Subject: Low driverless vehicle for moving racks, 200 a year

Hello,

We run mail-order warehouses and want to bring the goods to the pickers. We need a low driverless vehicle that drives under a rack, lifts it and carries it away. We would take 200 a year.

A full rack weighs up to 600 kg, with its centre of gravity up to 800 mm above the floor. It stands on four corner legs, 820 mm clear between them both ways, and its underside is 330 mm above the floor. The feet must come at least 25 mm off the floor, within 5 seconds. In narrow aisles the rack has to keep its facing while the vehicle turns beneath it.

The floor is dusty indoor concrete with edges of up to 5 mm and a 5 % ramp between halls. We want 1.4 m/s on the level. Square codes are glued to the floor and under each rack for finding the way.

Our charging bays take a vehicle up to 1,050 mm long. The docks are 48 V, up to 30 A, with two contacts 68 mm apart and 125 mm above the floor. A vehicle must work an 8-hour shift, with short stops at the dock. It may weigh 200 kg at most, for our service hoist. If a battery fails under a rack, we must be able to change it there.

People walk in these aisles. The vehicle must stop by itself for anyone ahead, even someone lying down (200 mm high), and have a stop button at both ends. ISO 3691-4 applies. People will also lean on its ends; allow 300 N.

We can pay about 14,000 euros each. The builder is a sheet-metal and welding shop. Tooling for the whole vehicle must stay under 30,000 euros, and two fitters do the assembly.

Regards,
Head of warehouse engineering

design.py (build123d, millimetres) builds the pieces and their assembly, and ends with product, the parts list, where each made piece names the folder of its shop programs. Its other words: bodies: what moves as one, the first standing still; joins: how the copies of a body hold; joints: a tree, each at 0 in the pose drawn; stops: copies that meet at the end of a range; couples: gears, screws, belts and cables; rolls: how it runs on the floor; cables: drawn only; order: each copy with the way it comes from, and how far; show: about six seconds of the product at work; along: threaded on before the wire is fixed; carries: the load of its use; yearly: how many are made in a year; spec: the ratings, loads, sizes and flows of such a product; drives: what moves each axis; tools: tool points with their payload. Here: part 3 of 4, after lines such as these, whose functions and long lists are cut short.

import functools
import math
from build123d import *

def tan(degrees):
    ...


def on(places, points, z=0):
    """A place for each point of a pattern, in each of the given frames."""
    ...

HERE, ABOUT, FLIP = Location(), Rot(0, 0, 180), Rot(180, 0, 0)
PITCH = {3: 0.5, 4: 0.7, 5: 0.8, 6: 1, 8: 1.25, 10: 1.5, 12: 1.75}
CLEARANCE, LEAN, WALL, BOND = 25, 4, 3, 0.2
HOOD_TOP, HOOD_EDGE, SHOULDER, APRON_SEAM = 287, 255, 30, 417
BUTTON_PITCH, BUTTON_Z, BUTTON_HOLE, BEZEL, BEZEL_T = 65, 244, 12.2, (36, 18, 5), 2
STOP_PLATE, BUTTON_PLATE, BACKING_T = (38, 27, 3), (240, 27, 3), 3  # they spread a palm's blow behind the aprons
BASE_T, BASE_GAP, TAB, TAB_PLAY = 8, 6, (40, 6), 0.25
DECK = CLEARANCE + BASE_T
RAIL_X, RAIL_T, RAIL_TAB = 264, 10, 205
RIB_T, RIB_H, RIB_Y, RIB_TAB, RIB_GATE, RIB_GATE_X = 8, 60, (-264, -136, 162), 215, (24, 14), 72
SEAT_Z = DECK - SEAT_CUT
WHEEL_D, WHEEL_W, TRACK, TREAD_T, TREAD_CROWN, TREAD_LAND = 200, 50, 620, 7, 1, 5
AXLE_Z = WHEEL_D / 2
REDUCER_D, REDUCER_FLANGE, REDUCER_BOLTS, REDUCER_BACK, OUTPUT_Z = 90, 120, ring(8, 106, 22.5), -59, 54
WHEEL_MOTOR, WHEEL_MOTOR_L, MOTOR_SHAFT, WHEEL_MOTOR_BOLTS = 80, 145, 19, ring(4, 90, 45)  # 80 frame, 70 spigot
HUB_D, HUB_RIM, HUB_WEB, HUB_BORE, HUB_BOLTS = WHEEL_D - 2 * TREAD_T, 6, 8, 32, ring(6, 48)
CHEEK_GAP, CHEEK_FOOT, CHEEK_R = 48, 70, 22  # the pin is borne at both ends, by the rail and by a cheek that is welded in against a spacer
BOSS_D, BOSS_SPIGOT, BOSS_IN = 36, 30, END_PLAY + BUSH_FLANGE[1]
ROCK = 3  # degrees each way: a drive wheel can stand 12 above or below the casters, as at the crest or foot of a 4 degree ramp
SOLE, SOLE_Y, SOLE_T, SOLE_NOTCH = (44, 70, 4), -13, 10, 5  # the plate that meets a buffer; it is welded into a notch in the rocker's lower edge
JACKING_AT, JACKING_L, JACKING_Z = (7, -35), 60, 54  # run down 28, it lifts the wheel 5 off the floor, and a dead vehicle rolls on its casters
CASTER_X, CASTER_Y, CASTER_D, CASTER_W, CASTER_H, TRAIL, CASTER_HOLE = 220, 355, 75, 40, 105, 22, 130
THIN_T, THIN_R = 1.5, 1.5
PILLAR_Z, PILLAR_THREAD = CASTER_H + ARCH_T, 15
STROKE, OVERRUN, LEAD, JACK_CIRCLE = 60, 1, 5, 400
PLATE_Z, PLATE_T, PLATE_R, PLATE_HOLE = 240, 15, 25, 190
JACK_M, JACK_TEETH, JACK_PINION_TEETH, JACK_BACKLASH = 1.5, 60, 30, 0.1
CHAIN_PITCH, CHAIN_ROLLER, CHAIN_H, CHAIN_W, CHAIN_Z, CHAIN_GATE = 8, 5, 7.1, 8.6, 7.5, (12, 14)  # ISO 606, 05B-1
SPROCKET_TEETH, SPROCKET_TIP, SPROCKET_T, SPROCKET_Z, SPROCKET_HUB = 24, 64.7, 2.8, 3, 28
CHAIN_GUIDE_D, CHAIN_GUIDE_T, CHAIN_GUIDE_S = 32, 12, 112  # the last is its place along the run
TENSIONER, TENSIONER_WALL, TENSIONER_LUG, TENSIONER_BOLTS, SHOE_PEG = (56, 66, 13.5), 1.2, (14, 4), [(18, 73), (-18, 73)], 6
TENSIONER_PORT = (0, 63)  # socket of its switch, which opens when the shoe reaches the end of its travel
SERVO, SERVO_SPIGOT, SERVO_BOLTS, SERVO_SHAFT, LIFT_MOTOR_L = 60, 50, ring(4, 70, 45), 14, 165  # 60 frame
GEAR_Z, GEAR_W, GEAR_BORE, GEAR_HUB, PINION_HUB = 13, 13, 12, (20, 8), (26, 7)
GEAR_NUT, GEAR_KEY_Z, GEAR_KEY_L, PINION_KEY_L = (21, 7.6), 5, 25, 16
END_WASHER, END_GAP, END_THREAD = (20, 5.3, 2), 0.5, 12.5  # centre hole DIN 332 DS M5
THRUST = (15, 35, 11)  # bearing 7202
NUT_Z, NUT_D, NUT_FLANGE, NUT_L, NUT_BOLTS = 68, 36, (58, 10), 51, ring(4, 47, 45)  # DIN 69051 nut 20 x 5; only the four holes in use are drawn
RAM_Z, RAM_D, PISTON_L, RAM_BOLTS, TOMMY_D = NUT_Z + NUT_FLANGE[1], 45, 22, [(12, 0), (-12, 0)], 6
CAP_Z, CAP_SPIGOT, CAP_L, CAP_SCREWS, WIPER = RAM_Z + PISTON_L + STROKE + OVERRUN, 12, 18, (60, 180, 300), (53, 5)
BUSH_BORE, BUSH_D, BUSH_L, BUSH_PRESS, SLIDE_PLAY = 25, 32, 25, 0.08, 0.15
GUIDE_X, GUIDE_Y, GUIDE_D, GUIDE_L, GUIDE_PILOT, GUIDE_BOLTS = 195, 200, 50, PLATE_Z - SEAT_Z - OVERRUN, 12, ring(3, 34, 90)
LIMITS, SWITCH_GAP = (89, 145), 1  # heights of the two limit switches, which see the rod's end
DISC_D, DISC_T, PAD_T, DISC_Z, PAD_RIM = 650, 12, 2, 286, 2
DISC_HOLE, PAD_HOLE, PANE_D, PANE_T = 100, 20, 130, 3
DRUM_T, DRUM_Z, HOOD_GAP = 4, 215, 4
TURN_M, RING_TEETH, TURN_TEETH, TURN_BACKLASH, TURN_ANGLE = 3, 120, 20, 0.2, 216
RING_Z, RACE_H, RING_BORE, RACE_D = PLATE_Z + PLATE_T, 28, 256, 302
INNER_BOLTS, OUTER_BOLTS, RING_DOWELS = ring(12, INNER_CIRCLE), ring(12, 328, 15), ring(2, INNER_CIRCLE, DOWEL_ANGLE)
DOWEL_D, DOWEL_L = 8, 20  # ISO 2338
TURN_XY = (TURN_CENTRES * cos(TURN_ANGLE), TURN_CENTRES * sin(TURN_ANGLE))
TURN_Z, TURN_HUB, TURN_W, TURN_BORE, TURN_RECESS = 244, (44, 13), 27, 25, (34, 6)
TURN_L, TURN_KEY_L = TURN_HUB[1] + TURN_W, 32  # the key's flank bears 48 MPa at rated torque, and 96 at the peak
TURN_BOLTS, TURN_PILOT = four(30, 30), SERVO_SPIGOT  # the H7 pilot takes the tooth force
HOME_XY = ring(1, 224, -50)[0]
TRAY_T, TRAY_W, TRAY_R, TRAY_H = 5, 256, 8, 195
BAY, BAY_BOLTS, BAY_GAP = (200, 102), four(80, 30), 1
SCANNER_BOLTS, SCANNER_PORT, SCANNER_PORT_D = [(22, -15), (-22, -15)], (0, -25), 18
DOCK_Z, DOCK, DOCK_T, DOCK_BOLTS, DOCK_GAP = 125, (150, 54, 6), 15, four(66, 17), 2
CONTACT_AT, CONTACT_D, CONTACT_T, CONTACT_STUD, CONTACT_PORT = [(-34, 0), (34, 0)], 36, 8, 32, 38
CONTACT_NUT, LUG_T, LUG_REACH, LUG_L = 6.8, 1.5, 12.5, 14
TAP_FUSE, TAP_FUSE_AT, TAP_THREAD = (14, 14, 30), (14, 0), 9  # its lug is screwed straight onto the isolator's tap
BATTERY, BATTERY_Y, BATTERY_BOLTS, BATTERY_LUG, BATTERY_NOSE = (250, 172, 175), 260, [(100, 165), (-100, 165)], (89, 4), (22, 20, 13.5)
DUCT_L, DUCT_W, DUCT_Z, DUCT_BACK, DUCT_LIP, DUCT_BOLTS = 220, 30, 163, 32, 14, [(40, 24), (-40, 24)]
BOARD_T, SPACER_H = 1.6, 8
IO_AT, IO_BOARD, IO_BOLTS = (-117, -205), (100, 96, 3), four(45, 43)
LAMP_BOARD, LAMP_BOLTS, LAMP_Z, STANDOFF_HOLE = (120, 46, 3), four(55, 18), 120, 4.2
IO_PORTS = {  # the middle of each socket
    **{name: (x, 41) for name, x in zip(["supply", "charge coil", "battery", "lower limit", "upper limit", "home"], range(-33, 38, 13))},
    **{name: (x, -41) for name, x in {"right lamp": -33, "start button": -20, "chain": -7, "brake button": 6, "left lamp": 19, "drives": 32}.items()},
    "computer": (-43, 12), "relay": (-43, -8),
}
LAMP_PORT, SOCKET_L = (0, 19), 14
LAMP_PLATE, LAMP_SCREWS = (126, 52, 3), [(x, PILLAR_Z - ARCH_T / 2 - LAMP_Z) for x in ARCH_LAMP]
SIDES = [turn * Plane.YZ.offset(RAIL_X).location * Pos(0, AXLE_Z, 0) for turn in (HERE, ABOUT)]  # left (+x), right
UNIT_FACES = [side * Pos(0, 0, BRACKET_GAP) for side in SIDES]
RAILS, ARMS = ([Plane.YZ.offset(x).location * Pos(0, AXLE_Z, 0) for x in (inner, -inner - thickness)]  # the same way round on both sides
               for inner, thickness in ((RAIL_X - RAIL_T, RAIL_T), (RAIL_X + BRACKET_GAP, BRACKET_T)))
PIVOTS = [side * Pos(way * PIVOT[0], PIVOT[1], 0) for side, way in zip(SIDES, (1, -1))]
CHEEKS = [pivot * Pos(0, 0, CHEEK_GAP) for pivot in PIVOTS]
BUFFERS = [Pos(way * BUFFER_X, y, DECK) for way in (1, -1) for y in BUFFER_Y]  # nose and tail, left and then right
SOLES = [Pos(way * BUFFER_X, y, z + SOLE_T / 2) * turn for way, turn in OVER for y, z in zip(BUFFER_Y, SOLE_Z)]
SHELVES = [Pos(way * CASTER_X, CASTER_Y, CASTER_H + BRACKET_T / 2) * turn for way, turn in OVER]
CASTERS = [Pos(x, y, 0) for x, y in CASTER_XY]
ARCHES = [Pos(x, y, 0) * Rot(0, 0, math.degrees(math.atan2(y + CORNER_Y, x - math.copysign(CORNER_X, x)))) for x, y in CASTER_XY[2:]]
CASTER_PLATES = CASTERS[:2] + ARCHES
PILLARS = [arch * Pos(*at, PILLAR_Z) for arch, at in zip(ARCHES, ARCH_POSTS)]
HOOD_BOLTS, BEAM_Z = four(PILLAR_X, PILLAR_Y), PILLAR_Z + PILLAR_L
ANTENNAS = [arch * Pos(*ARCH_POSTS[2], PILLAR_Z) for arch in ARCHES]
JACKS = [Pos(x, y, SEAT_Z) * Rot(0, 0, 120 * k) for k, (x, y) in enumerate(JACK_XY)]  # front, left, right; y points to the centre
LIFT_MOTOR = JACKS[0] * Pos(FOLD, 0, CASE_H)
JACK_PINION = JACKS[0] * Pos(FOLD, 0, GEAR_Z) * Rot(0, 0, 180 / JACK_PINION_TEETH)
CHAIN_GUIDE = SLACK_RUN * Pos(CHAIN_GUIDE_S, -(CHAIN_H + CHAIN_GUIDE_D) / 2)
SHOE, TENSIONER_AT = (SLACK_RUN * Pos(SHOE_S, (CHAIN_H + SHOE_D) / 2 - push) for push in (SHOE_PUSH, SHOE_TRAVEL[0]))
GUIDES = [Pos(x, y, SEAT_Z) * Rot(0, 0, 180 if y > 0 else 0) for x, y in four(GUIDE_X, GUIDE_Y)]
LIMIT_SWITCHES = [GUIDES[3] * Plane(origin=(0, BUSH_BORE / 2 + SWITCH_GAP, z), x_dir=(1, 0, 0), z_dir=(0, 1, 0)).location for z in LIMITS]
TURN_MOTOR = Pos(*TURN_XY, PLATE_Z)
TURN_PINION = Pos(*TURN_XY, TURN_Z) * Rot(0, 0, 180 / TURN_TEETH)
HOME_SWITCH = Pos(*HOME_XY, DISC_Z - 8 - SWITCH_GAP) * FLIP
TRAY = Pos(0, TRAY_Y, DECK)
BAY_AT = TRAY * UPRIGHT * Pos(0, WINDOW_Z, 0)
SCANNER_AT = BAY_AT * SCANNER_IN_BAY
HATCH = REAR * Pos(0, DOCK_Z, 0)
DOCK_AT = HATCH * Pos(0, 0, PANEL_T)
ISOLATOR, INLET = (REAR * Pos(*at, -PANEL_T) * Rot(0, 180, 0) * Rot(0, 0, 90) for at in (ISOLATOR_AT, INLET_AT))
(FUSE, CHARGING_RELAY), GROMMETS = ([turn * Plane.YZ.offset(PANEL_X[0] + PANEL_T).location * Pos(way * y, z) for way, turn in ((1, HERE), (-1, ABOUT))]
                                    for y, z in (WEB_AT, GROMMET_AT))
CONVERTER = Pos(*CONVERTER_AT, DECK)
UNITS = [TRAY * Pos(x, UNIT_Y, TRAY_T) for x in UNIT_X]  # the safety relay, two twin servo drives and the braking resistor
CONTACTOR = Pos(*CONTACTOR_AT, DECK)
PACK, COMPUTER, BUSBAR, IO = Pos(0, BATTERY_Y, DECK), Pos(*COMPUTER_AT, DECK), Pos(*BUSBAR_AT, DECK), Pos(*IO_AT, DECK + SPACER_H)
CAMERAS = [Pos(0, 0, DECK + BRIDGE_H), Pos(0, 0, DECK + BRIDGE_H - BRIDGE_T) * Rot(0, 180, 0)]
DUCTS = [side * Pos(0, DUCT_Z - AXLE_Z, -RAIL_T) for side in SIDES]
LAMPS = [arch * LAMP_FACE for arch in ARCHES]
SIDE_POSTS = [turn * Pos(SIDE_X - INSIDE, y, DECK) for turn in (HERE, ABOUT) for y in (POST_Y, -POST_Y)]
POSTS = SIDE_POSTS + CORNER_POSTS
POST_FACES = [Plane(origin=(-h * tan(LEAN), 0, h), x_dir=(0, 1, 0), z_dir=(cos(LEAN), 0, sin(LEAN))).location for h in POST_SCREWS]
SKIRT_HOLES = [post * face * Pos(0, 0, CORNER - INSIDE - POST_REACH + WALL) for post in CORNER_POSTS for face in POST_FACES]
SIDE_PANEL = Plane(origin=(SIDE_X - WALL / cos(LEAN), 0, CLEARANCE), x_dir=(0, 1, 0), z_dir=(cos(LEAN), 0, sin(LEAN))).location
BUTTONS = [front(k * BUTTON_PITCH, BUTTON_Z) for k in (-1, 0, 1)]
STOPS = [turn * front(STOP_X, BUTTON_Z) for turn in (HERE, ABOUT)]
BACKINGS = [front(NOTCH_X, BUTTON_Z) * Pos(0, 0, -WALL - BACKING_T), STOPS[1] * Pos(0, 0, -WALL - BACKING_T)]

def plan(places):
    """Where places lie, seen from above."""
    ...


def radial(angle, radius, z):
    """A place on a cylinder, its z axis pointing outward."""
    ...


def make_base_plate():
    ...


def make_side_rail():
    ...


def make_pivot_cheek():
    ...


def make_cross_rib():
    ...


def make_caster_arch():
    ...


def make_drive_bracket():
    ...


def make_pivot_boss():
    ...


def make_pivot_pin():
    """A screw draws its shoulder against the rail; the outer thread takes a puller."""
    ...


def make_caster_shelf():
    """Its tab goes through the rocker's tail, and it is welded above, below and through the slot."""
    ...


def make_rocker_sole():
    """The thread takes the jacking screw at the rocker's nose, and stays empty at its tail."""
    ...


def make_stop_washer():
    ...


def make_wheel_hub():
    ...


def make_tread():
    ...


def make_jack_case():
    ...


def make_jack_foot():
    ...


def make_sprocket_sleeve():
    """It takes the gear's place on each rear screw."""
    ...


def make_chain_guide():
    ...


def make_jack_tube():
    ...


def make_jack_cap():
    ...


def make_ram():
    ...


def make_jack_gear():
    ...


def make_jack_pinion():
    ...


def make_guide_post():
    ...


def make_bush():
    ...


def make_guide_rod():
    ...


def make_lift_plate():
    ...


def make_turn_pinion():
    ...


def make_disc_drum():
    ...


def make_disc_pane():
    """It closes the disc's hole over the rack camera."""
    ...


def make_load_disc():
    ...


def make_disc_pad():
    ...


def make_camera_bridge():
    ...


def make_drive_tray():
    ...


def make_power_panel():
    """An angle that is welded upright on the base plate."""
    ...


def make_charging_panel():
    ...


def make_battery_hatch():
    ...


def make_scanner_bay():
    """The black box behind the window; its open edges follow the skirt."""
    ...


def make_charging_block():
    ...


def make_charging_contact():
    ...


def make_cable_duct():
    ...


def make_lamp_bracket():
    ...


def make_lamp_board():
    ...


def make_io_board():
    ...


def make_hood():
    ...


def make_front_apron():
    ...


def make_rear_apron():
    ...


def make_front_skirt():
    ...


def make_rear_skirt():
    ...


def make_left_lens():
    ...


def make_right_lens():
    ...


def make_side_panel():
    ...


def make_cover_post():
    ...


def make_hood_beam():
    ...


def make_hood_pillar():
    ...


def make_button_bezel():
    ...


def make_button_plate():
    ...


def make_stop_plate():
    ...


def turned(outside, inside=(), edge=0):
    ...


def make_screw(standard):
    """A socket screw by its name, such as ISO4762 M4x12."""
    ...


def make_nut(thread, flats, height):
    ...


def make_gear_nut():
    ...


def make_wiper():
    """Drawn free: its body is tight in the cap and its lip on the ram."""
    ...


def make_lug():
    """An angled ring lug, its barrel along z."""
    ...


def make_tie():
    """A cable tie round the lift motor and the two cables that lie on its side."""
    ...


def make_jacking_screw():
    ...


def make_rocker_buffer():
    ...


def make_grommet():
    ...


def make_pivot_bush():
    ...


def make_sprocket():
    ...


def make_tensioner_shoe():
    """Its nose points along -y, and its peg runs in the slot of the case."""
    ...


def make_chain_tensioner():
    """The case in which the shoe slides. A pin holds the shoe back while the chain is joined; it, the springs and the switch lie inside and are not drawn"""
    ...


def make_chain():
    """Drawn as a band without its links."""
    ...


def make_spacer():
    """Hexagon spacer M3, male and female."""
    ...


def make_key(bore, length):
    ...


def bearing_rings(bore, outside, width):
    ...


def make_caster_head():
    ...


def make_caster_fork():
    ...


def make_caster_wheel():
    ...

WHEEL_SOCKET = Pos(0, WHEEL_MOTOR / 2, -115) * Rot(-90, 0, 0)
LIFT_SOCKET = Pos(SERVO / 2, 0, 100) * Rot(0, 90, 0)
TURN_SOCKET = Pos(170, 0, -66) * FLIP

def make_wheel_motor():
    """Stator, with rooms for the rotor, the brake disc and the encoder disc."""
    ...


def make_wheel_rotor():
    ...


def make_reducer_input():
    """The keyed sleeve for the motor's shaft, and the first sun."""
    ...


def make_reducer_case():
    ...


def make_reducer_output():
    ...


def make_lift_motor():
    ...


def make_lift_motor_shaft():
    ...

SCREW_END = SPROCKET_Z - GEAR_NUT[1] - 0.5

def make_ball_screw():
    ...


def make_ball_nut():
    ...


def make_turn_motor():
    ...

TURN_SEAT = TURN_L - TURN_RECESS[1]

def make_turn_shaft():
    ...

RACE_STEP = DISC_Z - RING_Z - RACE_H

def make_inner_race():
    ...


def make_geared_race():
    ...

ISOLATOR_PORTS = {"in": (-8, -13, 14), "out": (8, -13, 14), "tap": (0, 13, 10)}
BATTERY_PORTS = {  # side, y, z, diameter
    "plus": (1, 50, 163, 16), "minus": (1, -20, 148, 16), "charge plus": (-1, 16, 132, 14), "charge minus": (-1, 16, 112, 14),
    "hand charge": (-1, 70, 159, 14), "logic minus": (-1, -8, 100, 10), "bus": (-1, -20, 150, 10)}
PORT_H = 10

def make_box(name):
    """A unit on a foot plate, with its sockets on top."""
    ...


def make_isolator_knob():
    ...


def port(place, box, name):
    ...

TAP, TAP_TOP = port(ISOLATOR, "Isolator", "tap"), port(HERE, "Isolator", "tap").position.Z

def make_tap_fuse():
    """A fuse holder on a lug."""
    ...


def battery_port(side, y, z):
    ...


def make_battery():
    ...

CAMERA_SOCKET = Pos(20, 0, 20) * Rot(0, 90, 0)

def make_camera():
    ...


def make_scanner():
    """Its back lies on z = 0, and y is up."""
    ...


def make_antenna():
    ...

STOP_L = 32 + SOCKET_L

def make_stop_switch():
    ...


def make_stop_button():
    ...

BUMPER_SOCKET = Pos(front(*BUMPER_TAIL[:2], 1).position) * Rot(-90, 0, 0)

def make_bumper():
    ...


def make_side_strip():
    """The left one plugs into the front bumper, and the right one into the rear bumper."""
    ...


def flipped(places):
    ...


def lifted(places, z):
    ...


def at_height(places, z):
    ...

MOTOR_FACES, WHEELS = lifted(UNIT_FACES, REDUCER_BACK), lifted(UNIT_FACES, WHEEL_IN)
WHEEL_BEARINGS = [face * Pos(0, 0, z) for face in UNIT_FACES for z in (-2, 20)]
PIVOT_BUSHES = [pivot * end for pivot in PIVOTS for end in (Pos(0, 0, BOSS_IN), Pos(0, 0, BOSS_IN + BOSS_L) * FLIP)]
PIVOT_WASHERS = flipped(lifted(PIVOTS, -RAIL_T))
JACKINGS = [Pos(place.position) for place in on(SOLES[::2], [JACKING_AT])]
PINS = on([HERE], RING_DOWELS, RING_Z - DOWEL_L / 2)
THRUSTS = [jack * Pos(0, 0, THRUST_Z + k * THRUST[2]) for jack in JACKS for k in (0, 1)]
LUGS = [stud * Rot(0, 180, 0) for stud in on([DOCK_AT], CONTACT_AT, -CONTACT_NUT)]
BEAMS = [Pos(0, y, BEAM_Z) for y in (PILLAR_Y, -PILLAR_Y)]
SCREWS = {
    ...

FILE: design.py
    "Bay screw": ("ISO7380 M4x6", on([BAY_AT], BAY_BOLTS, THIN_T)),
    "Scanner screw": ("ISO4762 M4x16", flipped(on([SCANNER_AT], SCANNER_BOLTS, -TRAY_T))),
    "Dock screw": ("ISO7380 M4x20", on([DOCK_AT], DOCK_BOLTS, DOCK_T)),
    "Battery screw": ("ISO4762 M6x12", on([PACK], BATTERY_BOLTS, BATTERY_LUG[1])),
    "Duct screw": ("ISO7380 M4x8", flipped(on(DUCTS, DUCT_BOLTS, -THIN_T))),
    "Lamp screw": ("ISO7380 M4x8", on(LAMPS, LAMP_SCREWS, THIN_T)),
    "Board screw": ("ISO7380 M3x6", on(LAMPS, LAMP_BOLTS, SPACER_H + BOARD_T) + on([IO], IO_BOLTS, BOARD_T)),
    "Skirt screw": ("ISO7380-2 M5x12", SKIRT_HOLES + [post * face * Pos(0, 0, WALL) for post in SIDE_POSTS for face in POST_FACES]),
    "Hood screw": ("ISO7380-2 M5x12", on([HERE], HOOD_BOLTS, HOOD_TOP)),
}


def copies(piece, places):
    return [place * piece for place in places]


def screws(name):
    return copies(make_screw(SCREWS[name][0]), SCREWS[name][1])


if __name__ == "__main__":
    wheel_cone, wheel_cup = bearing_rings(45, 75, 20)
    thrust_inner, thrust_outer = bearing_rings(*THRUST)
    assembly = Compound(children=[
        Pos(0, 0, CLEARANCE) * make_base_plate(),  # Base plate-1
        *copies(make_side_rail(), RAILS),  # Side rail
        *copies(make_pivot_cheek(), CHEEKS),  # Pivot cheek
        *copies(make_cross_rib(), [Pos(0, y + RIB_T / 2, DECK) * Rot(90, 0, 0) for y in RIB_Y]),  # Cross rib
        *copies(make_caster_arch(), ARCHES),  # Caster arch
        *copies(make_cover_post(), POSTS),  # Cover post
        make_power_panel(),  # Power panel-1
        make_charging_panel(),  # Charging panel-1

        *copies(make_caster_head(), lifted(CASTER_PLATES, CASTER_H)),  # Caster head
        *copies(make_caster_fork(), lifted(CASTERS, CASTER_H)),  # Caster fork
        *copies(make_caster_wheel(), [caster * Pos(0, TRAIL, CASTER_D / 2) * Rot(0, 90, 0) for caster in CASTERS]),  # Caster wheel
        *screws("Caster screw"),  # Caster screw

        *copies(make_drive_bracket(), ARMS),  # Drive bracket
        *copies(make_pivot_boss(), lifted(PIVOTS, BOSS_IN)),  # Pivot boss
        *copies(make_pivot_bush(), PIVOT_BUSHES),  # Pivot bush
        *copies(make_pivot_pin(), PIVOTS),  # Pivot pin
        *copies(make_stop_washer(), at_height(GUIDES, RING_Z) + PIVOT_WASHERS + lifted([CHAIN_GUIDE], CHAIN_GUIDE_T)),  # Stop washer
        *copies(make_caster_shelf(), SHELVES),  # Caster shelf
        *copies(make_rocker_sole(), SOLES),  # Rocker sole
        *copies(make_rocker_buffer(), BUFFERS),  # Rocker buffer
        *copies(make_jacking_screw(), at_height(JACKINGS, JACKING_Z + JACKING_L)),  # Jacking screw
        *copies(make_nut(8, 13, 6.8), lifted(JACKINGS, SOLE_T / 2)),  # Jacking nut
        *screws("Pivot screw"),  # Pivot screw

        *copies(make_reducer_case(), UNIT_FACES),  # Reducer case
        *copies(make_reducer_output(), UNIT_FACES),  # Reducer output
        *copies(make_reducer_input(), MOTOR_FACES),  # Reducer input
        *copies(wheel_cone, WHEEL_BEARINGS),  # Wheel bearing cone
        *copies(wheel_cup, WHEEL_BEARINGS),  # Wheel bearing cup
        *copies(turned([(75, 41.2, 46)], [(60, 41.2, 46)]), UNIT_FACES),  # Wheel seal
        *copies(make_wheel_motor(), MOTOR_FACES),  # Wheel motor
        *copies(make_wheel_rotor(), MOTOR_FACES),  # Wheel rotor
        *copies(make_key(MOTOR_SHAFT, 20), lifted(MOTOR_FACES, 7)),  # Motor key
        *copies(make_wheel_hub(), WHEELS),  # Wheel hub
        *copies(make_tread(), WHEELS),  # Tread
        *screws("Reducer screw"),  # Reducer screw
        *screws("Wheel motor screw"),  # Wheel motor screw
        *screws("Wheel screw"),  # Wheel screw

        JACKS[0] * make_jack_case(),  # Jack case-1
        *copies(make_jack_foot(), JACKS[1:]),  # Jack foot
        *copies(make_jack_tube(), JACKS),  # Jack tube
        *copies(make_jack_cap(), lifted(JACKS, CAP_Z)),  # Jack cap
        *copies(make_wiper(), lifted(JACKS, CAP_Z + CAP_L)),  # Wiper
        *copies(thrust_inner, THRUSTS),  # Screw bearing inner
        *copies(thrust_outer, THRUSTS),  # Screw bearing outer
        *copies(make_ball_screw(), JACKS),  # Ball screw
        *copies(make_ball_nut(), lifted(JACKS, NUT_Z)),  # Ball nut
        *copies(make_ram(), lifted(JACKS, RAM_Z)),  # Ram
        JACKS[0] * Pos(0, 0, GEAR_Z) * make_jack_gear(),  # Jack gear-1
        *copies(make_sprocket_sleeve(), lifted(JACKS[1:], GEAR_Z)),  # Sprocket sleeve
        *copies(make_sprocket(), lifted(JACKS, SPROCKET_Z)),  # Sprocket
        *copies(make_key(GEAR_BORE, GEAR_KEY_L), lifted(JACKS, GEAR_KEY_Z)),  # Gear key
        *copies(make_gear_nut(), lifted(JACKS, SPROCKET_Z - GEAR_NUT[1])),  # Gear nut
        Pos(0, 0, SEAT_Z + CHAIN_Z) * make_chain(),  # Chain-1
        CHAIN_GUIDE * make_chain_guide(),  # Chain guide-1
        TENSIONER_AT * make_chain_tensioner(),  # Chain tensioner-1
        SHOE * make_tensioner_shoe(),  # Tensioner shoe-1
        LIFT_MOTOR * make_lift_motor(),  # Lift motor-1
        JACK_PINION * make_lift_motor_shaft(),  # Lift motor shaft-1
        JACK_PINION * make_jack_pinion(),  # Jack pinion-1
        JACK_PINION * Pos(0, 0, 2) * make_key(SERVO_SHAFT, PINION_KEY_L),  # Pinion key-1

        JACK_PINION * turned([(END_WASHER[0], -END_WASHER[2], 0)], [(END_WASHER[1], -END_WASHER[2], 0)]),  # End washer-1
        *screws("Chain guide screw"),  # Chain guide screw
        *screws("Tensioner screw"),  # Tensioner screw
        *screws("Tube screw"),  # Tube screw
        *screws("Ball nut screw"),  # Ball nut screw
        *screws("Cap screw"),  # Cap screw
        *screws("End screw"),  # End screw
        *screws("Lift motor screw"),  # Lift motor screw
        *screws("Case screw"),  # Case screw
        *copies(make_guide_post(), GUIDES),  # Guide post
        *copies(make_bush(), lifted(GUIDES, GUIDE_L - BUSH_L)),  # Bush
        *copies(make_guide_rod(), at_height(GUIDES, PLATE_Z)),  # Guide rod
        Pos(0, 0, PLATE_Z) * make_lift_plate(),  # Lift plate-1
        *screws("Guide screw"),  # Guide screw
        *screws("Rod screw"),  # Rod screw
        *screws("Ram screw"),  # Ram screw
        *copies(turned([(8, 0, 36), (6, 36, 42)]), LIMIT_SWITCHES + [HOME_SWITCH]),  # Proximity switch
        *copies(make_nut(8, 13, 4), lifted(LIMIT_SWITCHES, (GUIDE_D - BUSH_BORE) / 2 - SWITCH_GAP) + [Pos(*HOME_XY, RING_Z)]),  # Switch nut
        LIFT_MOTOR * Pos(0, 0, 124) * make_tie(),  # Motor cable tie-1

        TURN_MOTOR * make_turn_motor(),  # Turn motor-1
        TURN_PINION * make_turn_shaft(),  # Turn shaft-1
        TURN_PINION * make_turn_pinion(),  # Turn pinion-1
        TURN_PINION * Pos(0, 0, 0.5) * make_key(TURN_BORE, TURN_KEY_L),  # Turn key-1
        TURN_PINION * Pos(0, 0, TURN_SEAT) * turned([(32, 0, 2)], [(8.4, 0, 2)]),  # Pinion washer-1
        Pos(0, 0, RING_Z) * make_inner_race(),  # Inner race-1
        Pos(0, 0, RING_Z) * make_geared_race(),  # Geared race-1
        *copies(turned([(DOWEL_D, 0, DOWEL_L)], edge=0.8), PINS),  # Dowel
        Pos(0, 0, DRUM_Z) * make_disc_drum(),  # Disc drum-1
        Pos(0, 0, DISC_Z - PANE_T) * make_disc_pane(),  # Disc pane-1
        Pos(0, 0, DISC_Z) * make_load_disc(),  # Load disc-1
        Pos(0, 0, DISC_Z + DISC_T) * make_disc_pad(),  # Disc pad-1
        *screws("Turn motor screw"),  # Turn motor screw
        *screws("Pinion screw"),  # Pinion screw
        *screws("Race screw"),  # Race screw
        *screws("Disc screw"),  # Disc screw
        *screws("Home flag"),  # Home flag

        Pos(0, 0, DECK) * make_camera_bridge(),  # Camera bridge-1
        *copies(make_camera(), CAMERAS),  # Camera
        TRAY * make_drive_tray(),  # Drive tray-1
        BAY_AT * make_scanner_bay(),  # Scanner bay-1
        SCANNER_AT * Pos(0, 0, THIN_T) * make_scanner(),  # Scanner-1
        UNITS[0] * make_box("Safety relay"),  # Safety relay-1
        *copies(make_box("Servo drive"), UNITS[1:3]),  # Servo drive
        UNITS[3] * make_box("Braking resistor"),  # Braking resistor-1
        COMPUTER * make_box("Computer"),  # Computer-1
        BUSBAR * make_box("Busbar block"),  # Busbar block-1
        IO * make_io_board(),  # IO board-1
        *copies(make_spacer(), on([IO], IO_BOLTS, -SPACER_H)),  # Spacer
        PACK * make_battery(),  # Battery-1
        HATCH * make_battery_hatch(),  # Battery hatch-1
        *copies(make_grommet(), GROMMETS),  # Grommet
        CONTACTOR * make_box("Contactor"),  # Contactor-1
        CHARGING_RELAY * make_box("Charging relay"),  # Charging relay-1
        INLET * make_box("Charging inlet"),  # Charging inlet-1
        FUSE * make_box("Fuse holder"),  # Fuse holder-1
        ISOLATOR * make_box("Isolator"),  # Isolator-1
        ISOLATOR * make_isolator_knob(),  # Isolator knob-1
        TAP * make_tap_fuse(),  # Tap fuse-1
        CONVERTER * make_box("Converter"),  # Converter-1
        DOCK_AT * make_charging_block(),  # Charging block-1
        *copies(make_charging_contact(), on([DOCK_AT], CONTACT_AT, DOCK_T)),  # Charging contact
        *copies(make_nut(8, 13, CONTACT_NUT), lifted(LUGS, -CONTACT_NUT) + lifted(LUGS, LUG_T)),  # Contact nut
        *copies(make_lug(), LUGS),  # Ring lug
        *copies(make_cable_duct(), DUCTS),  # Cable duct
        *copies(make_lamp_bracket(), LAMPS),  # Lamp bracket
        *copies(turned([(STANDOFF_HOLE, 0, SPACER_H)], [(3, 0, SPACER_H)]), on(LAMPS, LAMP_BOLTS)),  # Standoff
        *copies(make_lamp_board(), lifted(LAMPS, SPACER_H)),  # Lamp board
        *copies(make_antenna(), ANTENNAS),  # Antenna
        *screws("Bridge screw"),  # Bridge screw
        *screws("Camera screw"),  # Camera screw
        *screws("Tray screw"),  # Tray screw
        *screws("Drive screw"),  # Drive screw
        *screws("Hatch screw"),  # Hatch screw
        *screws("Panel screw"),  # Panel screw
        *screws("Tap screw"),  # Tap screw
        *screws("Contactor screw"),  # Contactor screw
        *screws("Isolator screw"),  # Isolator screw
        *screws("Computer screw"),  # Computer screw
        *screws("Bay screw"),  # Bay screw
        *screws("Scanner screw"),  # Scanner screw
        *screws("Dock screw"),  # Dock screw
        *screws("Battery screw"),  # Battery screw
        *screws("Duct screw"),  # Duct screw
        *screws("Lamp screw"),  # Lamp screw
        *screws("Board screw"),  # Board screw

        *copies(make_hood_pillar(), PILLARS),  # Hood pillar
        *copies(make_hood_beam(), BEAMS),  # Hood beam
        make_front_skirt(),  # Front skirt-1
        ABOUT * make_rear_skirt(),  # Rear skirt-1
        *copies(make_side_panel(), [SIDE_PANEL, ABOUT * SIDE_PANEL]),  # Side panel
        make_front_apron(),  # Front apron-1
        ABOUT * make_rear_apron(),  # Rear apron-1
        make_hood(),  # Hood-1
        make_left_lens(),  # Left lens-1
        make_right_lens(),  # Right lens-1
        *copies(make_bumper(), [HERE, ABOUT]),  # Bumper
        *copies(make_side_strip(), [HERE, ABOUT]),  # Side strip
        *copies(make_button_bezel(), BUTTONS),  # Button bezel
        *copies(turned([(12, -24, 0), (14, 0, 1.5), (10, 1.5, 3)], edge=0.4), lifted(BUTTONS, BEZEL_T)),  # Push button
        *copies(make_nut(12, 15, 2.5), flipped(lifted(BUTTONS, -WALL - BACKING_T))),  # Button nut
        *copies(make_stop_switch(), STOPS),  # Stop switch
        *copies(make_stop_button(), STOPS),  # Stop button
        BACKINGS[0] * make_button_plate(),  # Button plate-1
        BACKINGS[1] * make_stop_plate(),  # Stop plate-1
        *copies(make_nut(22, 25, 4), flipped(lifted(STOPS, -WALL - BACKING_T))),  # Stop nut
        *screws("Pillar screw"),  # Pillar screw
        *screws("Skirt screw"),  # Skirt screw
        *screws("Hood screw"),  # Hood screw
    ])


# ================================================================ Cables
BEND = 3.3  # radius of a bend, in cable diameters
# Each plug is drawn as one with its socket, and of the ties only the one that holds the two hanging loops is drawn


def lead(d, finish, start, out, corners, back, end, riding=("frame", 0)):
    """A cable that leaves the socket `start` for `out` mm, turns at the corners, and runs `back` mm straight into `end`.
    riding: the body that carries its end, and how many of its last turns ride with it. On the lift they are a hanging loop, whose fixed leg is longer than the stroke."""
    line = [start.position, (start * Pos(0, 0, out)).position, *map(Vector, corners), (end * Pos(0, 0, back)).position, end.position]
    points = [("frame", line[0], line[1] - line[0])]
    for k, (before, here, after) in enumerate(zip(line, line[1:], line[2:]), 3):
        come, go = (here - before).normalized(), (after - here).normalized()
        reach = BEND * d * tan(come.get_angle(go) / 2)
        body = riding[0] if k > len(line) - riding[1] else "frame"
        points += [(body, here - come * reach, come), (body, here + go * reach, go)]
    points.append((points[-1][0], line[-1], line[-1] - line[-2]))
    points = [point for point, following in zip(points, points[1:]) if point is points[0] or (following[1] - point[1]).length > 0.5] + points[-1:]
    return {"d": d, "finish": finish, "through": [[body, [round(v, 2) for v in at], [round(v, 4) for v in way.normalized()]] for body, at, way in points]}


def pack(name):
    return PACK * battery_port(*BATTERY_PORTS[name][:3]) * Pos(0, 0, PORT_H)


def io(name):
    return IO * Pos(*IO_PORTS[name], BOARD_T + 7)


def relay(name):
    return port(UNITS[0], "Safety relay", name)


def drive(k, name):
    return port(UNITS[k], "Servo drive", name)


def computer(name):
    return port(COMPUTER, "Computer", name)


def busbar(name):
    return port(BUSBAR, "Busbar block", name)


MAIN = functools.partial(port, CONTACTOR, "Contactor")
CHARGER = functools.partial(port, CHARGING_RELAY, "Charging relay")
FUSED = functools.partial(port, FUSE, "Fuse holder")
ISOLATED = functools.partial(port, ISOLATOR, "Isolator")
CONVERTED = functools.partial(port, CONVERTER, "Converter")
TAP_PLUG = TAP * Pos(*TAP_FUSE_AT, TAP_FUSE[2] + PORT_H)
STUDS = on(LUGS, [(0, LUG_REACH)], LUG_L)
WHEEL_PLUGS = lifted([motor * WHEEL_SOCKET for motor in MOTOR_FACES], SOCKET_L)
LIFT_PLUG = LIFT_MOTOR * LIFT_SOCKET * Pos(0, 0, SOCKET_L)
TURN_PLUG = TURN_MOTOR * TURN_SOCKET * Pos(0, 0, SOCKET_L)
CAMERA_PLUGS = lifted([camera * CAMERA_SOCKET for camera in CAMERAS], 8)
SCANNER_PLUGS = flipped(on([SCANNER_AT * Pos(*SCANNER_PORT, THIN_T)], [(3.5, 0), (-3.5, 0)], -12))
AERIALS = [antenna * radial(180, 10, 12) for antenna in ANTENNAS]
STOP_TAILS, BUTTON_TAILS, SWITCH_TAILS = flipped(lifted(STOPS, -STOP_L)), flipped(lifted(BUTTONS, BEZEL_T - 24)), lifted(LIMIT_SWITCHES + [HOME_SWITCH], 42)
BUMPER_TAILS = lifted([turn * BUMPER_SOCKET for turn in (HERE, ABOUT)], SOCKET_L)
CHAIN_PLUG = TENSIONER_AT * Pos(*TENSIONER_PORT, TENSIONER[2] + PORT_H)
LAMP_PLUGS = [lamp * Pos(*LAMP_PORT, SPACER_H + BOARD_T + 2.5) * Rot(-90, 0, 0) for lamp in LAMPS]
RED, DARK, ORANGE, PALE, YELLOW, DATA = (f"{colour} rubber" for colour in ("red", "black", "orange", "grey", "yellow", "blue"))

CABLES = [
    # 48 V, 16 mm2
    lead(8, RED, pack("plus"), 73, [], 39, FUSED("in")),
    lead(8, RED, FUSED("out"), 52, [(216, 262, 198), (169, 292, 188)], 10, ISOLATED("in")),
    lead(8, RED, ISOLATED("out"), 13, [(222, 314, 192), (215, 298, 164)], 13, MAIN("in")),
    lead(8, RED, MAIN("out"), 21, [(234, 205, 151), (231, 110, 170), (231, -148, 175)], 61, busbar("plus")),
    lead(8, DARK, pack("minus"), 108, [(243, -150, 171), (190, -150, 150)], 45, busbar("minus")),
    # Charging, 6 mm2
    lead(6, RED, STUDS[1], 27, [(-141, 388, 154), (-212, 382, 156)], 30, CHARGER("plus in")),
    lead(6, DARK, STUDS[0], 28, [(-103, 395, 154), (-209, 393, 161)], 31, CHARGER("minus in")),
    lead(6, RED, CHARGER("plus out"), 23, [(-218, 283, 161)], 7, pack("charge plus")),
    lead(6, DARK, CHARGER("minus out"), 26, [(-231, 283, 149)], 6, pack("charge minus")),
    lead(8, DARK, port(INLET, "Charging inlet", "out"), 13, [], 21, pack("hand charge")),
    # Drives, 2 x 4 mm2, fused 40 A
    lead(9, DARK, busbar("drive 2"), 31, [(138, -329, 137), (123, -329, 196)], 38, drive(2, "supply")),
    lead(9, DARK, busbar("drive 1"), 36, [(169, -342, 133), (134, -342, 182), (30, -342, 202)], 44, drive(1, "supply")),
    lead(6, DARK, drive(2, "resistor"), 22, [], 22, port(UNITS[3], "Braking resistor", "in")),
    # Motors: three phases, brake and encoder in one jacket
    lead(10, ORANGE, drive(1, "motor 1"), 36, [(-60, -241, 226), (-75, -191, 144), (-159, -75, 144), (-149, -20, 189)], 38, WHEEL_PLUGS[1], riding=("right arm", 3)),
    lead(8, ORANGE, drive(1, "motor 2"), 72, [(-36, -165.5, 230), (64.5, -165.5, 230), (64.5, -165.5, 104)], 56, TURN_PLUG, riding=("lift", 2)),
    lead(10, ORANGE, drive(2, "motor 1"), 55, [(112, -251, 213), (112, -140, 213)], 38, WHEEL_PLUGS[0], riding=("left arm", 1)),
    lead(8, ORANGE, drive(2, "motor 2"), 30, [(147, -278, 188)], 36, LIFT_PLUG),
    # 24 V and CAN
    lead(4, RED, TAP_PLUG, 19, [(160, 249, 161), (146, 162, 99), (-148, 162, 99)], 18, CONVERTED("plus")),
    lead(4, DARK, pack("logic minus"), 27, [], 20, CONVERTED("minus")),
    lead(5, PALE, CONVERTED("board"), 53, [(-229, 211, 170), (-229, -123, 168), (-190, -151, 97)], 48, io("supply")),
    lead(5, PALE, CONVERTED("drives"), 59, [(-236, 235, 165), (-236, -258, 182), (-140, -280, 199)], 27, drive(1, "logic in")),
    lead(5, PALE, drive(1, "logic out"), 20, [], 20, drive(2, "logic in")),
    lead(5, PALE, computer("board"), 20, [(192, -125, 168), (170, -147, 75), (-160, -147, 75)], 25, io("computer")),
    lead(5, PALE, relay("supply"), 20, [(-160, -280, 178)], 128, io("relay")),
    lead(4, PALE, relay("drives"), 34, [(-68, -310, 192)], 19, drive(1, "bus in")),
    lead(4, PALE, drive(1, "bus out"), 16, [], 16, drive(2, "bus in")),
    lead(4, PALE, drive(2, "bus out"), 30, [(75, -305, 188), (84, -271, 126), (-85, -271, 117)], 53, io("drives")),
    lead(4, PALE, pack("bus"), 95, [(-230, -132, 175), (-230, -132, 106), (-124, -132, 106)], 56, io("battery")),
    lead(4, PALE, CHARGER("coil"), 36, [(-245, 153, 181), (-242, -140, 168), (-225, -150, 104)], 54, io("charge coil")),
    # Safety circuit
    lead(4, YELLOW, MAIN("coil"), 12, [(229, 209, 172), (235, -241, 195), (150, -278, 179), (-73, -278, 179)], 21, relay("contactor")),
    lead(4, YELLOW, STOP_TAILS[0], 25, [(135, -366, 176), (-114, -367, 173)], 15, relay("front stop")),
    lead(4, YELLOW, STOP_TAILS[1], 42, [(-238, 352, 238), (-238, 345, 194), (-233, -250, 192), (-150, -306, 192)], 34, relay("rear stop")),
    lead(4, YELLOW, BUMPER_TAILS[0], 56, [(-132, -379, 182), (-132, -353, 182)], 24, relay("front bumper")),
    lead(4, YELLOW, BUMPER_TAILS[1], 47, [(132, 391, 155), (151, 387, 157), (227, 320, 190), (242, -240, 188), (153, -258, 190), (-111, -274, 181)], 23, relay("rear bumper")),
    lead(4, YELLOW, SCANNER_PLUGS[0], 14, [(-90, -342, 200)], 42, relay("scanner")),
    lead(3, YELLOW, BUTTON_TAILS[1], 56, [(-59, -337, 202), (-92, -329, 177)], 10, relay("reset")),
    # Data and aerials
    lead(4, DATA, SCANNER_PLUGS[1], 66, [(3.5, -274, 148), (160, -274, 148), (160, -160, 166)], 18, computer("scanner")),
    lead(4, DATA, CAMERA_PLUGS[0], 18, [(46, -50, 185)], 37, computer("camera 1")),
    lead(4, DATA, CAMERA_PLUGS[1], 18, [(-46, -48, 141), (-46, -70, 158), (100, -62, 166)], 18, computer("camera 2")),
    lead(3, DARK, AERIALS[0], 40, [(-150, -270, 135), (170, -268, 135), (228, -240, 150), (228, -130, 159)], 11, computer("antenna 1")),
    lead(3, DARK, AERIALS[1], 30, [(232, -260, 140), (232, -135, 158)], 12, computer("antenna 2")),
    # Switches, buttons and lights
    lead(3, DARK, io("home"), 32, [(-60, -143, 82), (104, -143, 82), (104, -166.5, 208), (72, -166.5, 208), (72, -166.5, 115)], 120, SWITCH_TAILS[2], riding=("lift", 2)),
    lead(3, DARK, SWITCH_TAILS[0], 15, [(172, -129, 101), (-111, -129, 101)], 43, io("lower limit")),
    lead(3, DARK, SWITCH_TAILS[1], 17, [(195, -127, 97), (-98, -127, 97)], 48, io("upper limit")),
    lead(3, DARK, CHAIN_PLUG, 41, [(-117, -118, 98), (-117, -180, 98)], 46, io("chain")),
    lead(3, PALE, BUTTON_TAILS[0], 51, [(-74, -367, 222), (-137, -367, 190), (-137, -367, 123)], 45, io("start button")),
    lead(3, PALE, BUTTON_TAILS[2], 56, [(65, -362, 98), (-5, -362, 98), (-5, -270, 98), (-111, -270, 98)], 48, io("brake button")),
    lead(3, PALE, LAMP_PLUGS[0], 16, [(-150, -330, 155), (-150, -330, 98)], 48, io("right lamp")),
    lead(3, PALE, LAMP_PLUGS[1], 16, [(150, -330, 155), (150, -270, 112), (-98, -270, 112)], 62, io("left lamp")),
]


# ================================================================ The product
def made(name, material, finish, **more):
    return {name: {"folder": name.lower().replace(" ", "_"), "material": material, "finish": finish, **more}}


def bought(name, sold_as, grams, finish="steel", material="steel", threads=()):
    return {name: {"bought": sold_as, "grams": grams, "finish": finish, "material": material, "threads": list(threads)}}


def threads(points, d, start, end, male=False, pitch=None):
    return [{"male": male, "d": d, "pitch": pitch or PITCH[d], "from": [x, y, start], "to": [x, y, end]} for x, y in points]


def nth(k, *names):
    """Copy k of each piece."""
    return [f"{name}-{k}" for name in names]


def batch(name, k, size):
    """The k-th set of copies of a piece."""
    return [f"{name}-{(k - 1) * size + i + 1}" for i in range(size)]


def every(name):
    return batch(name, 1, len(SCREWS[name][1]))


def axis_of(place, way=1):
    return [round(way * v, 6) for v in place.z_axis.direction]


def put(what, way, travel):
    return {"put": what, "from": list(way), "travel": travel}


def each(names, places, travel, way=1):
    """One step for each copy, along its own axis."""
    return [put([name], axis_of(place, way), travel) for name, place in zip(names, places)]


def drive_in(name, k=None, size=None, reach=0):
    """The steps that fit a set of screws, one for each direction."""
    standard, places = SCREWS[name]
    ways = {}
    for copy in batch(name, k, size) if k else every(name):
        ways.setdefault(tuple(axis_of(places[int(copy.rpartition("-")[2]) - 1])), []).append(copy)
    return [put(names, way, int(standard.rpartition("x")[2]) + 2 + reach) for way, names in ways.items()]


UP, DOWN, AHEAD, ASTERN, AXIS = (0, 0, 1), (0, 0, -1), (0, -1, 0), (0, 1, 0), [(0, 0)]
S235, S355, DC01, ALU, ALU_SHEET, GREY, BLACK, BLUE = "mild steel S235", "structural steel S355", "steel DC01", "aluminium 6061-T6", "aluminium 5052-H32", "dark grey paint", "black plastic", "#1aa3ff plastic"
REDUCER = "planetary wheel reducer 20:1, 90 frame, 50 Nm, 4 kN radial, with tapered roller bearings 32009 and lip seal"
WHEEL_SERVO = "servo motor 48 V 750 W 2.4 Nm 3000 rpm, 80 frame, with 24 V brake and 2500-line encoder"
LIFT_SERVO = "servo gear motor 48 V 200 W, planetary 8:1, 4.8 Nm, with 24 V brake and absolute encoder"
TURN_SERVO = "servo gear motor 48 V 400 W, hypoid 40:1, 45 Nm, with 24 V brake and absolute encoder"
BALL_SCREW, THRUST_BEARING = "ball screw 20 x 5 with flange nut and machined end", "angular contact ball bearing 7202, sealed"
SLEWING_RING, CASTER = "slewing ring, sealed four-point ball bearing, 120 outer teeth of module 3", "swivel castor 75 x 40 mm, 400 kg, with top plate"
TENSIONING = "spring-loaded chain tensioner for 05B, half-round PE-UHMW shoe, 40 mm travel, 30 to 15 N, with locking pin and end-of-travel switch"
STOP, PUSH, ISOLATING = "emergency stop switch 22 mm, two NC contacts, with M12 plug", "push button switch 12 mm, 24 V", "battery isolator switch 48 V 100 A"

PIECES = {}
for entry in [
    made("Base plate", S355, GREY), made("Side rail", S355, GREY), made("Cross rib", S355, GREY), made("Caster arch", S235, GREY), made("Cover post", S355, GREY),
    made("Pivot cheek", S355, GREY), made("Drive bracket", S355, GREY), made("Pivot boss", S355, GREY), made("Pivot pin", "steel C45", "blackened steel"), made("Stop washer", S235, "zinc steel"),
    made("Caster shelf", S355, GREY), made("Rocker sole", S355, GREY), made("Power panel", S235, GREY), made("Charging panel", S235, GREY),
    made("Wheel hub", S355, "blackened steel"), made("Tread", "TPU", "black rubber"),
    made("Jack case", ALU, "aluminium"), made("Jack foot", ALU, "aluminium"), made("Jack tube", ALU, "aluminium"), made("Jack cap", ALU, "aluminium"), made("Ram", "steel C45", "blackened steel"),
    made("Jack gear", "alloy steel 42CrMo4", "steel"), made("Jack pinion", "alloy steel 42CrMo4", "steel"),
    made("Sprocket sleeve", "steel C45", "blackened steel"), made("Chain guide", "acetal (POM)", BLACK),
    made("Guide post", ALU, "aluminium"), made("Bush", "phosphor bronze", "bronze"), made("Guide rod", "hardened shaft steel", "steel"), made("Lift plate", ALU, "aluminium"),
    made("Turn pinion", "alloy steel 42CrMo4", "steel"), made("Load disc", ALU, "black paint"), made("Disc drum", ALU_SHEET, "black paint"),
    made("Disc pane", "acrylic", "clear"), made("Disc pad", "rubber NBR", "#26282c rubber"),
    made("Camera bridge", DC01, "black paint"), made("Drive tray", ALU_SHEET, "aluminium"), made("Battery hatch", S235, "black paint"),
    made("Scanner bay", DC01, "black paint"), made("Charging block", "acetal (POM)", BLACK), made("Charging contact", "copper", "copper"),
    made("Cable duct", DC01, "zinc steel"), made("Lamp bracket", DC01, "zinc steel"), made("Lamp board", "FR4", "white plastic"), made("IO board", "FR4", "green plastic"),
    made("Hood pillar", ALU, "aluminium"), made("Hood beam", DC01, "zinc steel"), made("Button plate", DC01, "zinc steel"),
    made("Front skirt", "ABS", BLACK), made("Rear skirt", "ABS", BLACK), made("Side panel", ALU_SHEET, "black paint"),
    made("Front apron", "ABS", "white plastic"), made("Rear apron", "ABS", "white plastic"), made("Hood", "ABS", "white plastic"),
    made("Left lens", "acrylic", BLUE), made("Right lens", "acrylic", BLUE), made("Button bezel", "acrylic", BLACK), made("Stop plate", DC01, "zinc steel"),

    bought("Caster head", CASTER, 350, "zinc steel"), bought("Caster fork", CASTER, 520, "zinc steel"), bought("Caster wheel", CASTER, 330, BLACK, "PA6"),
    bought("Pivot bush", "flanged wrapped bush ISO 3547, 20 x 23 x 16.5, PTFE lined", 15, "bronze", "phosphor bronze"),
    bought("Jacking screw", "hexagon head screw ISO 4017 M8 x 60", 25, "zinc steel", threads=threads(AXIS, 8, 0, -JACKING_L, True)),
    bought("Rocker buffer", "polyurethane buffer 40 x 20, 90 Shore A, 10 kN, with M8 stud", 55, "black rubber", "TPU", threads(AXIS, 8, 0, -BASE_T, True)),
    bought("Chain tensioner", TENSIONING, 70, BLACK, "PA6"), bought("Tensioner shoe", TENSIONING, 40, "green plastic", "HDPE"),
    bought("Grommet", "cable grommet 16 in a 22 hole, for 5 mm plate", 3, "black rubber", "rubber EPDM"), bought("End washer", "large washer 5.3 x 20 x 2", 5),
    bought("Reducer case", REDUCER, 2100, threads=threads(REDUCER_BOLTS, 6, 0, -RAIL_T) + threads(WHEEL_MOTOR_BOLTS, 6, REDUCER_BACK, REDUCER_BACK + 12)),
    bought("Reducer output", REDUCER, 1400, threads=threads(HUB_BOLTS, 8, OUTPUT_Z, OUTPUT_Z - 12.8)), bought("Reducer input", REDUCER, 200),
    bought("Wheel bearing cone", REDUCER, 150), bought("Wheel bearing cup", REDUCER, 190), bought("Wheel seal", REDUCER, 20, "black rubber", "rubber NBR"),
    bought("Wheel motor", WHEEL_SERVO, 2400, "black paint", "aluminium"), bought("Wheel rotor", WHEEL_SERVO, 1100),
    bought("Wiper", "rod wiper 45 x 53 x 5, NBR", 8, "black rubber", "rubber NBR"),
    bought("Screw bearing inner", THRUST_BEARING, 16), bought("Screw bearing outer", THRUST_BEARING, 30),
    bought("Ball screw", BALL_SCREW, 350, threads=threads(AXIS, GEAR_BORE, SCREW_END, SPROCKET_Z + 1, True, 1)), bought("Ball nut", BALL_SCREW, 350),
    bought("Gear nut", "self-locking slotted nut GUK M12 x 1", 10, "zinc steel", threads=threads(AXIS, GEAR_BORE, 0, GEAR_NUT[1], pitch=1)),
    bought("Sprocket", "sprocket ISO 606 05B-1, 24 teeth, bore 12 with keyway", 100), bought("Chain", "roller chain ISO 606 05B-1, 156 links with joining link", 230, "blackened steel"),
    bought("Ring lug", "angled ring lug M8 for 6 mm2, tinned", 5, "steel", "copper"),
    bought("Motor cable tie", "cable tie 4.8 x 300", 2, BLACK, "PA6"),
    bought("Lift motor", LIFT_SERVO, 1900, "black paint", "aluminium"), bought("Lift motor shaft", LIFT_SERVO, 160, threads=threads(AXIS, 5, END_GAP, END_GAP + END_THREAD)),
    bought("Gear key", "parallel key DIN 6885 A 4x4x25", 3), bought("Pinion key", "parallel key DIN 6885 A 5x5x16", 3), bought("Turn key", "parallel key DIN 6885 A 8x7x32", 13),
    bought("Motor key", "parallel key DIN 6885 A 6x6x20", 5),
    bought("Turn motor", TURN_SERVO, 4000, "black paint", "aluminium", threads(TURN_BOLTS, 6, 0, -14)),
    bought("Turn shaft", TURN_SERVO, 680, threads=threads(AXIS, 8, TURN_SEAT - 0.5, TURN_SEAT - 17)), bought("Pinion washer", "large washer 8.4 x 32 x 2", 12),
    bought("Inner race", SLEWING_RING, 4400), bought("Geared race", SLEWING_RING, 6200, threads=threads(OUTER_BOLTS, 8, RACE_STEP + RACE_H, RACE_STEP + RACE_H - 16)),
    bought("Proximity switch", "inductive proximity sensor M8 x 1, 2 mm range, 24 V", 20, threads=threads(AXIS, 8, 0, 36, True, 1)),
    bought("Camera", "sealed code-reading camera with ring light, 12 V 4 W over its data cable", 220, "black paint", "aluminium"),
    bought("Scanner", "safety laser scanner 24 V 4 W, 4 m range, with warning and protective fields", 250, "#2b2d33 plastic", "PC", threads(SCANNER_BOLTS, 4, 0, 11)),
    bought("Safety relay", "configurable two-channel safety relay 24 V with timed outputs and monitored manual reset", 350, "yellow plastic", "PC"),
    bought("Servo drive", "twin servo drive 48 V, 2 x 20 A, 60 A peak, CAN, with 24 V logic supply, brake outputs, chopper, safe stop 1 and safe torque off", 750, "aluminium", "aluminium"),
    bought("Braking resistor", "braking resistor 2 ohm 200 W in a finned case", 450, "aluminium", "aluminium"),
    bought("Computer", "fanless navigation computer 24 V 20 W with inertial unit and radio", 1100, "aluminium", "aluminium"),
    bought("Busbar block", "two-pole fused distribution block 48 V 125 A", 250, "grey plastic", "PA6"),
    bought("Battery", "LiFePO4 battery pack 48 V 30 Ah with BMS protection, thermistor, touch-proof plugs and two fused charging ports", 15000, "#30507a paint"),
    bought("Contactor", "DC contactor 48 V 100 A with precharge resistor, 24 V coil", 350, BLACK, "PA6"),
    bought("Charging relay", "two-pole DC relay 60 V 40 A, normally open, 24 V coil", 150, BLACK, "PA6"),
    bought("Charging inlet", "touch-proof two-pole charging socket 60 V 20 A with cap", 60, BLACK, "PA6"),
    bought("Fuse holder", "bolt-down fuse 80 A 58 V in its holder", 90, BLACK, "PA6"),
    bought("Tap fuse", "blade fuse 10 A 58 V in a stud-mount holder", 15, BLACK, "PA6"),
    bought("Isolator", ISOLATING, 180, BLACK, "PA6", threads([ISOLATOR_PORTS["tap"][:2]], 5, TAP_TOP, TAP_TOP - TAP_THREAD)), bought("Isolator knob", ISOLATING, 20, "red plastic", "PA6"),
    bought("Converter", "DC converter 48 V to 24 V 6 A with input fuse and two fused outputs", 300, "aluminium", "aluminium"),
    bought("Antenna", "stub antenna 2.4 and 5 GHz", 30, BLACK, "ABS", threads(AXIS, 5, 0, PILLAR_THREAD)),
    bought("Spacer", "hexagon spacer M3 x 8, male and female", 2, "brass", "brass", threads(AXIS, 3, 0, -6, True) + threads(AXIS, 3, SPACER_H, 2)),
    bought("Bumper", "safety edge switch strip 32 x 25, 24 V, with M8 plug and a contact socket in one end", 890, "black rubber", "rubber EPDM"),
    bought("Side strip", "safety edge switch strip 32 x 25, 24 V, 530 long, with a contact plug in one end", 500, "black rubber", "rubber EPDM"),
    bought("Push button", PUSH, 12, threads=threads(AXIS, 12, 0, -14, True, 0.75)),
    bought("Button nut", "panel nut M12 x 0.75", 2, threads=threads(AXIS, 12, 0, 2.5, pitch=0.75)),
    bought("Stop switch", STOP, 25, BLACK, "PA6", threads(AXIS, 22, 0, -14, True, 1)), bought("Stop button", STOP, 12, "#c0281e plastic", "PA6"),
    bought("Stop nut", "panel nut M22 x 1", 3, BLACK, "PA6", threads(AXIS, 22, 0, 4, pitch=1)),
    {"Dowel": {"bought": "ISO2338 8x20"}, "Switch nut": {"bought": "ISO4035 M8x1"},
     "Contact nut": {"bought": "ISO4032 M8"}, "Jacking nut": {"bought": "ISO4032 M8"}, "Standoff": {"bought": "STANDOFF M3x8"}},
    {name: {"bought": standard} for name, (standard, _) in SCREWS.items()},
    *[bought(name, "flanged button head screw ISO 7380-2 M5 x 12", 3, "zinc steel", threads=threads(AXIS, 5, 0, -12, True)) for name in ("Skirt screw", "Hood screw", "Hatch screw")],
]:
    PIECES.update(entry)
PIECES["Charging contact"]["threads"] = threads(AXIS, 8, -CONTACT_STUD, -6, True)
PIECES["Motor cable tie"]["flexible"] = True
for name in ("Skirt screw", "Bay screw", "Dock screw", "Disc screw"):
    PIECES[name]["finish"] = "blackened steel"

BODIES = {
    "frame": ["Base plate-1"],
    "lift": nth(1, "Lift plate", "Inner race", "Turn motor") + batch("Dowel", 1, 2) + nth(3, "Proximity switch", "Switch nut") + batch("Ram", 1, 3) + batch("Ball nut", 1, 3)
    + batch("Guide rod", 1, 4) + batch("Stop washer", 1, 4)
    + every("Ball nut screw") + every("Ram screw") + every("Rod screw") + every("Race screw") + every("Turn motor screw"),
    "disc": nth(1, "Geared race", "Load disc", "Disc drum", "Disc pane", "Disc pad", "Home flag") + every("Disc screw"),
    "turn pinion": nth(1, "Turn shaft", "Turn pinion", "Turn key", "Pinion washer", "Pinion screw"),
    "jack pinion": nth(1, "Lift motor shaft", "Jack pinion", "Pinion key", "End washer", "End screw"),
}
JOINTS = [
    {"name": "lift", "type": "slide", "on": "frame", "moves": "lift", "at": [0, 0, PLATE_Z], "axis": UP, "range": [0, STROKE]},
    {"name": "turntable", "type": "hinge", "on": "lift", "moves": "disc", "at": [0, 0, RING_Z + RACE_H / 2], "axis": UP},
    {"name": "turn pinion", "type": "hinge", "on": "lift", "moves": "turn pinion", "at": [*TURN_XY, PLATE_Z], "axis": UP},
    {"name": "jack pinion", "type": "hinge", "on": "frame", "moves": "jack pinion", "at": list(LIFT_MOTOR.position), "axis": UP},
]
COUPLES = [{"follows": "turn pinion", "drive": "turntable", "ratio": -RING_TEETH / TURN_TEETH, "between": ["Turn pinion-1", "Geared race-1"]},
           {"follows": "jack screw 1", "drive": "lift", "ratio": -360 / LEAD, "between": nth(1, "Ball screw", "Ball nut"), "unit": True},
           {"follows": "jack pinion", "drive": "jack screw 1", "ratio": -JACK_TEETH / JACK_PINION_TEETH, "between": nth(1, "Jack pinion", "Jack gear")}]
# The lift: 4.8 Nm through 2:1 gears on a 5 mm lead, at 85 %; its peak is the drive's current limit. The chain shares the torque as the load lies.
DRIVES = [{"joint": "turntable", "by": nth(1, "Turn motor", "Turn shaft"), "rated": 260, "peak": 520, "speed": 75, "brake": True},
          {"joint": "lift", "by": nth(1, "Lift motor", "Lift motor shaft"), "rated": 10000, "peak": 12000, "speed": 15, "brake": True}]
# MAG fillets, and TIG stitches inside the drum
JOINS = [[copy, "Base plate-1", "weld"] for name, count in (("Side rail", 2), ("Pivot cheek", 2), ("Cross rib", 3), ("Caster arch", 2), ("Cover post", 8)) for copy in batch(name, 1, count)]
JOINS += [[rib, rail, "weld"] for rib in batch("Cross rib", 1, 3) for rail in batch("Side rail", 1, 2)]
JOINS += [[panel, "Base plate-1", "weld"] for panel in nth(1, "Power panel", "Charging panel")]
JOINS += [[f"Side rail-{1 + (x < 0)}", f"Caster arch-{k}", "weld"] for k, (x, _) in enumerate(plan(ARCHES), 1)] + [["Disc drum-1", "Load disc-1", "weld"]]
JOINS += [["Dowel-1", "Lift plate-1", "press"]] + [[copy, "Load disc-1", "glue"] for copy in nth(1, "Disc pad", "Disc pane")]
JOINS += [[lens, "Front skirt-1", "glue"] for lens in nth(1, "Left lens", "Right lens")] + [["Motor cable tie-1", "Lift motor-1", "tie"]]
JOINS += [nth(k, "Side strip", "Side panel") + ["glue"] for k in (1, 2)]
STOPS_MET = [{"joint": "lift", "at": 0, "between": ["Lift plate-1", "Guide post-1"]}, {"joint": "lift", "at": STROKE, "between": ["Ram-1", "Jack cap-1"]}]
ROLLING = []
ORDER = [{"put": ["Base plate-1"]}, put(batch("Caster arch", 1, 2), UP, 20), put(batch("Side rail", 1, 2), UP, 90), put(batch("Cross rib", 1, 3), UP, 220),
         put(batch("Cover post", 1, 8), UP, 20), put(batch("Pivot cheek", 1, 2), UP, 170), put(nth(1, "Power panel", "Charging panel"), UP, 20),
         put(batch("Hood pillar", 1, 2) + batch("Antenna", 1, 2), UP, 20), *drive_in("Pillar screw"), put(batch("Rocker buffer", 1, 4), UP, 20),
         put(["Chain guide-1"], UP, 70), put(["Stop washer-7"], UP, 60), *drive_in("Chain guide screw", reach=50),
         put(nth(1, "Chain tensioner", "Tensioner shoe"), UP, 70), *drive_in("Tensioner screw")]

for k, (hand, side) in enumerate(zip(("left", "right"), SIDES), 1):
    arm, wheel, rotor, out, back = f"{hand} arm", f"{hand} wheel", f"{hand} rotor", axis_of(side), axis_of(side, -1)
    reducer = nth(k, "Reducer case", "Reducer output", "Reducer input", "Wheel seal") + batch("Wheel bearing cone", k, 2) + batch("Wheel bearing cup", k, 2)
    BODIES |= {arm: nth(k, "Drive bracket", "Pivot boss", "Caster shelf", "Caster head", "Jacking screw", "Jacking nut", "Reducer case", "Wheel seal", "Wheel motor")
               + batch("Pivot bush", k, 2) + batch("Rocker sole", k, 2) + batch("Caster screw", k, 4)
               + batch("Wheel bearing cup", k, 2) + batch("Reducer screw", k, 8) + batch("Wheel motor screw", k, 4),
               wheel: nth(k, "Reducer output", "Wheel hub", "Tread") + batch("Wheel bearing cone", k, 2) + batch("Wheel screw", k, 6),
               rotor: nth(k, "Wheel rotor", "Motor key", "Reducer input")}
    JOINTS += [{"name": arm, "type": "hinge", "on": "frame", "moves": arm, "at": list((PIVOTS[k - 1] * Pos(0, 0, CHEEK_GAP / 2)).position), "axis": [1, 0, 0], "range": [-ROCK, ROCK]},
               {"name": wheel, "type": "hinge", "on": arm, "moves": wheel, "at": [out[0] * TRACK / 2, 0, AXLE_Z], "axis": [1, 0, 0]},
               {"name": rotor, "type": "hinge", "on": arm, "moves": rotor, "at": list(MOTOR_FACES[k - 1].position), "axis": [1, 0, 0]}]
    STOPS_MET += [{"joint": arm, "at": angle, "between": nth(n, "Rocker sole", "Rocker buffer")} for angle, n in ((ROCK, 2 * k - 1), (-ROCK, 2 * k))]
    COUPLES.append({"follows": rotor, "drive": wheel, "ratio": 20, "between": nth(k, "Reducer input", "Reducer output"), "unit": True})
    DRIVES.append({"joint": wheel, "by": nth(k, "Wheel motor", "Wheel rotor"), "rated": 43, "peak": 100, "speed": 900, "brake": True})
    ROLLING.append([wheel, f"Tread-{k}"])
    JOINS.append([*nth(k, "Tread", "Wheel hub"), "overmould"])
    JOINS += [[copy, f"Drive bracket-{k}", "weld"] for copy in nth(k, "Pivot boss", "Caster shelf") + batch("Rocker sole", k, 2)]
    JOINS += [[bush, f"Pivot boss-{k}", "press"] for bush in batch("Pivot bush", k, 2)]
    ORDER += [
        {"group": arm, "steps": [
            {"put": nth(k, "Drive bracket")}, put(nth(k, "Pivot boss"), out, 20), put(nth(k, "Caster shelf"), back, 20), put(batch("Rocker sole", k, 2), DOWN, 10),
            put(nth(2 * k - 1, "Pivot bush"), back, 20), put(nth(2 * k, "Pivot bush"), out, 20)]},
        {"put": [f"@{arm}"], "path": [[0, 0, 50], [6 * out[0], 0, 0], [0, 0, 210]]}, put(nth(k, "Pivot pin"), out, 100), put(nth(k + 4, "Stop washer"), back, 10), *drive_in("Pivot screw", k, 1),
        {"group": f"{hand} motor", "steps": [{"put": nth(k, "Wheel motor", "Wheel rotor")}, put(nth(k, "Motor key"), side.x_axis.direction, 40)]},
        {"group": f"{hand} drive", "steps": [{"put": reducer}, put([f"@{hand} motor"], back, 40), *drive_in("Wheel motor screw", k, 4)]},
        {"put": [f"@{hand} drive"], "path": [[80 * back[0], 0, 0], [0, 0, 210]]}, *drive_in("Reducer screw", k, 8),
        {"group": wheel, "steps": [{"put": nth(k, "Wheel hub")}, {"put": nth(k, "Tread"), "in_place": "poured"}]},
        put([f"@{wheel}"], out, 80), *drive_in("Wheel screw", k, 6),
        {"group": f"{hand} stop", "steps": [{"put": nth(k, "Jacking screw")}, put(nth(k, "Jacking nut"), DOWN, 35)]}, put([f"@{hand} stop"], UP, 30),
    ]
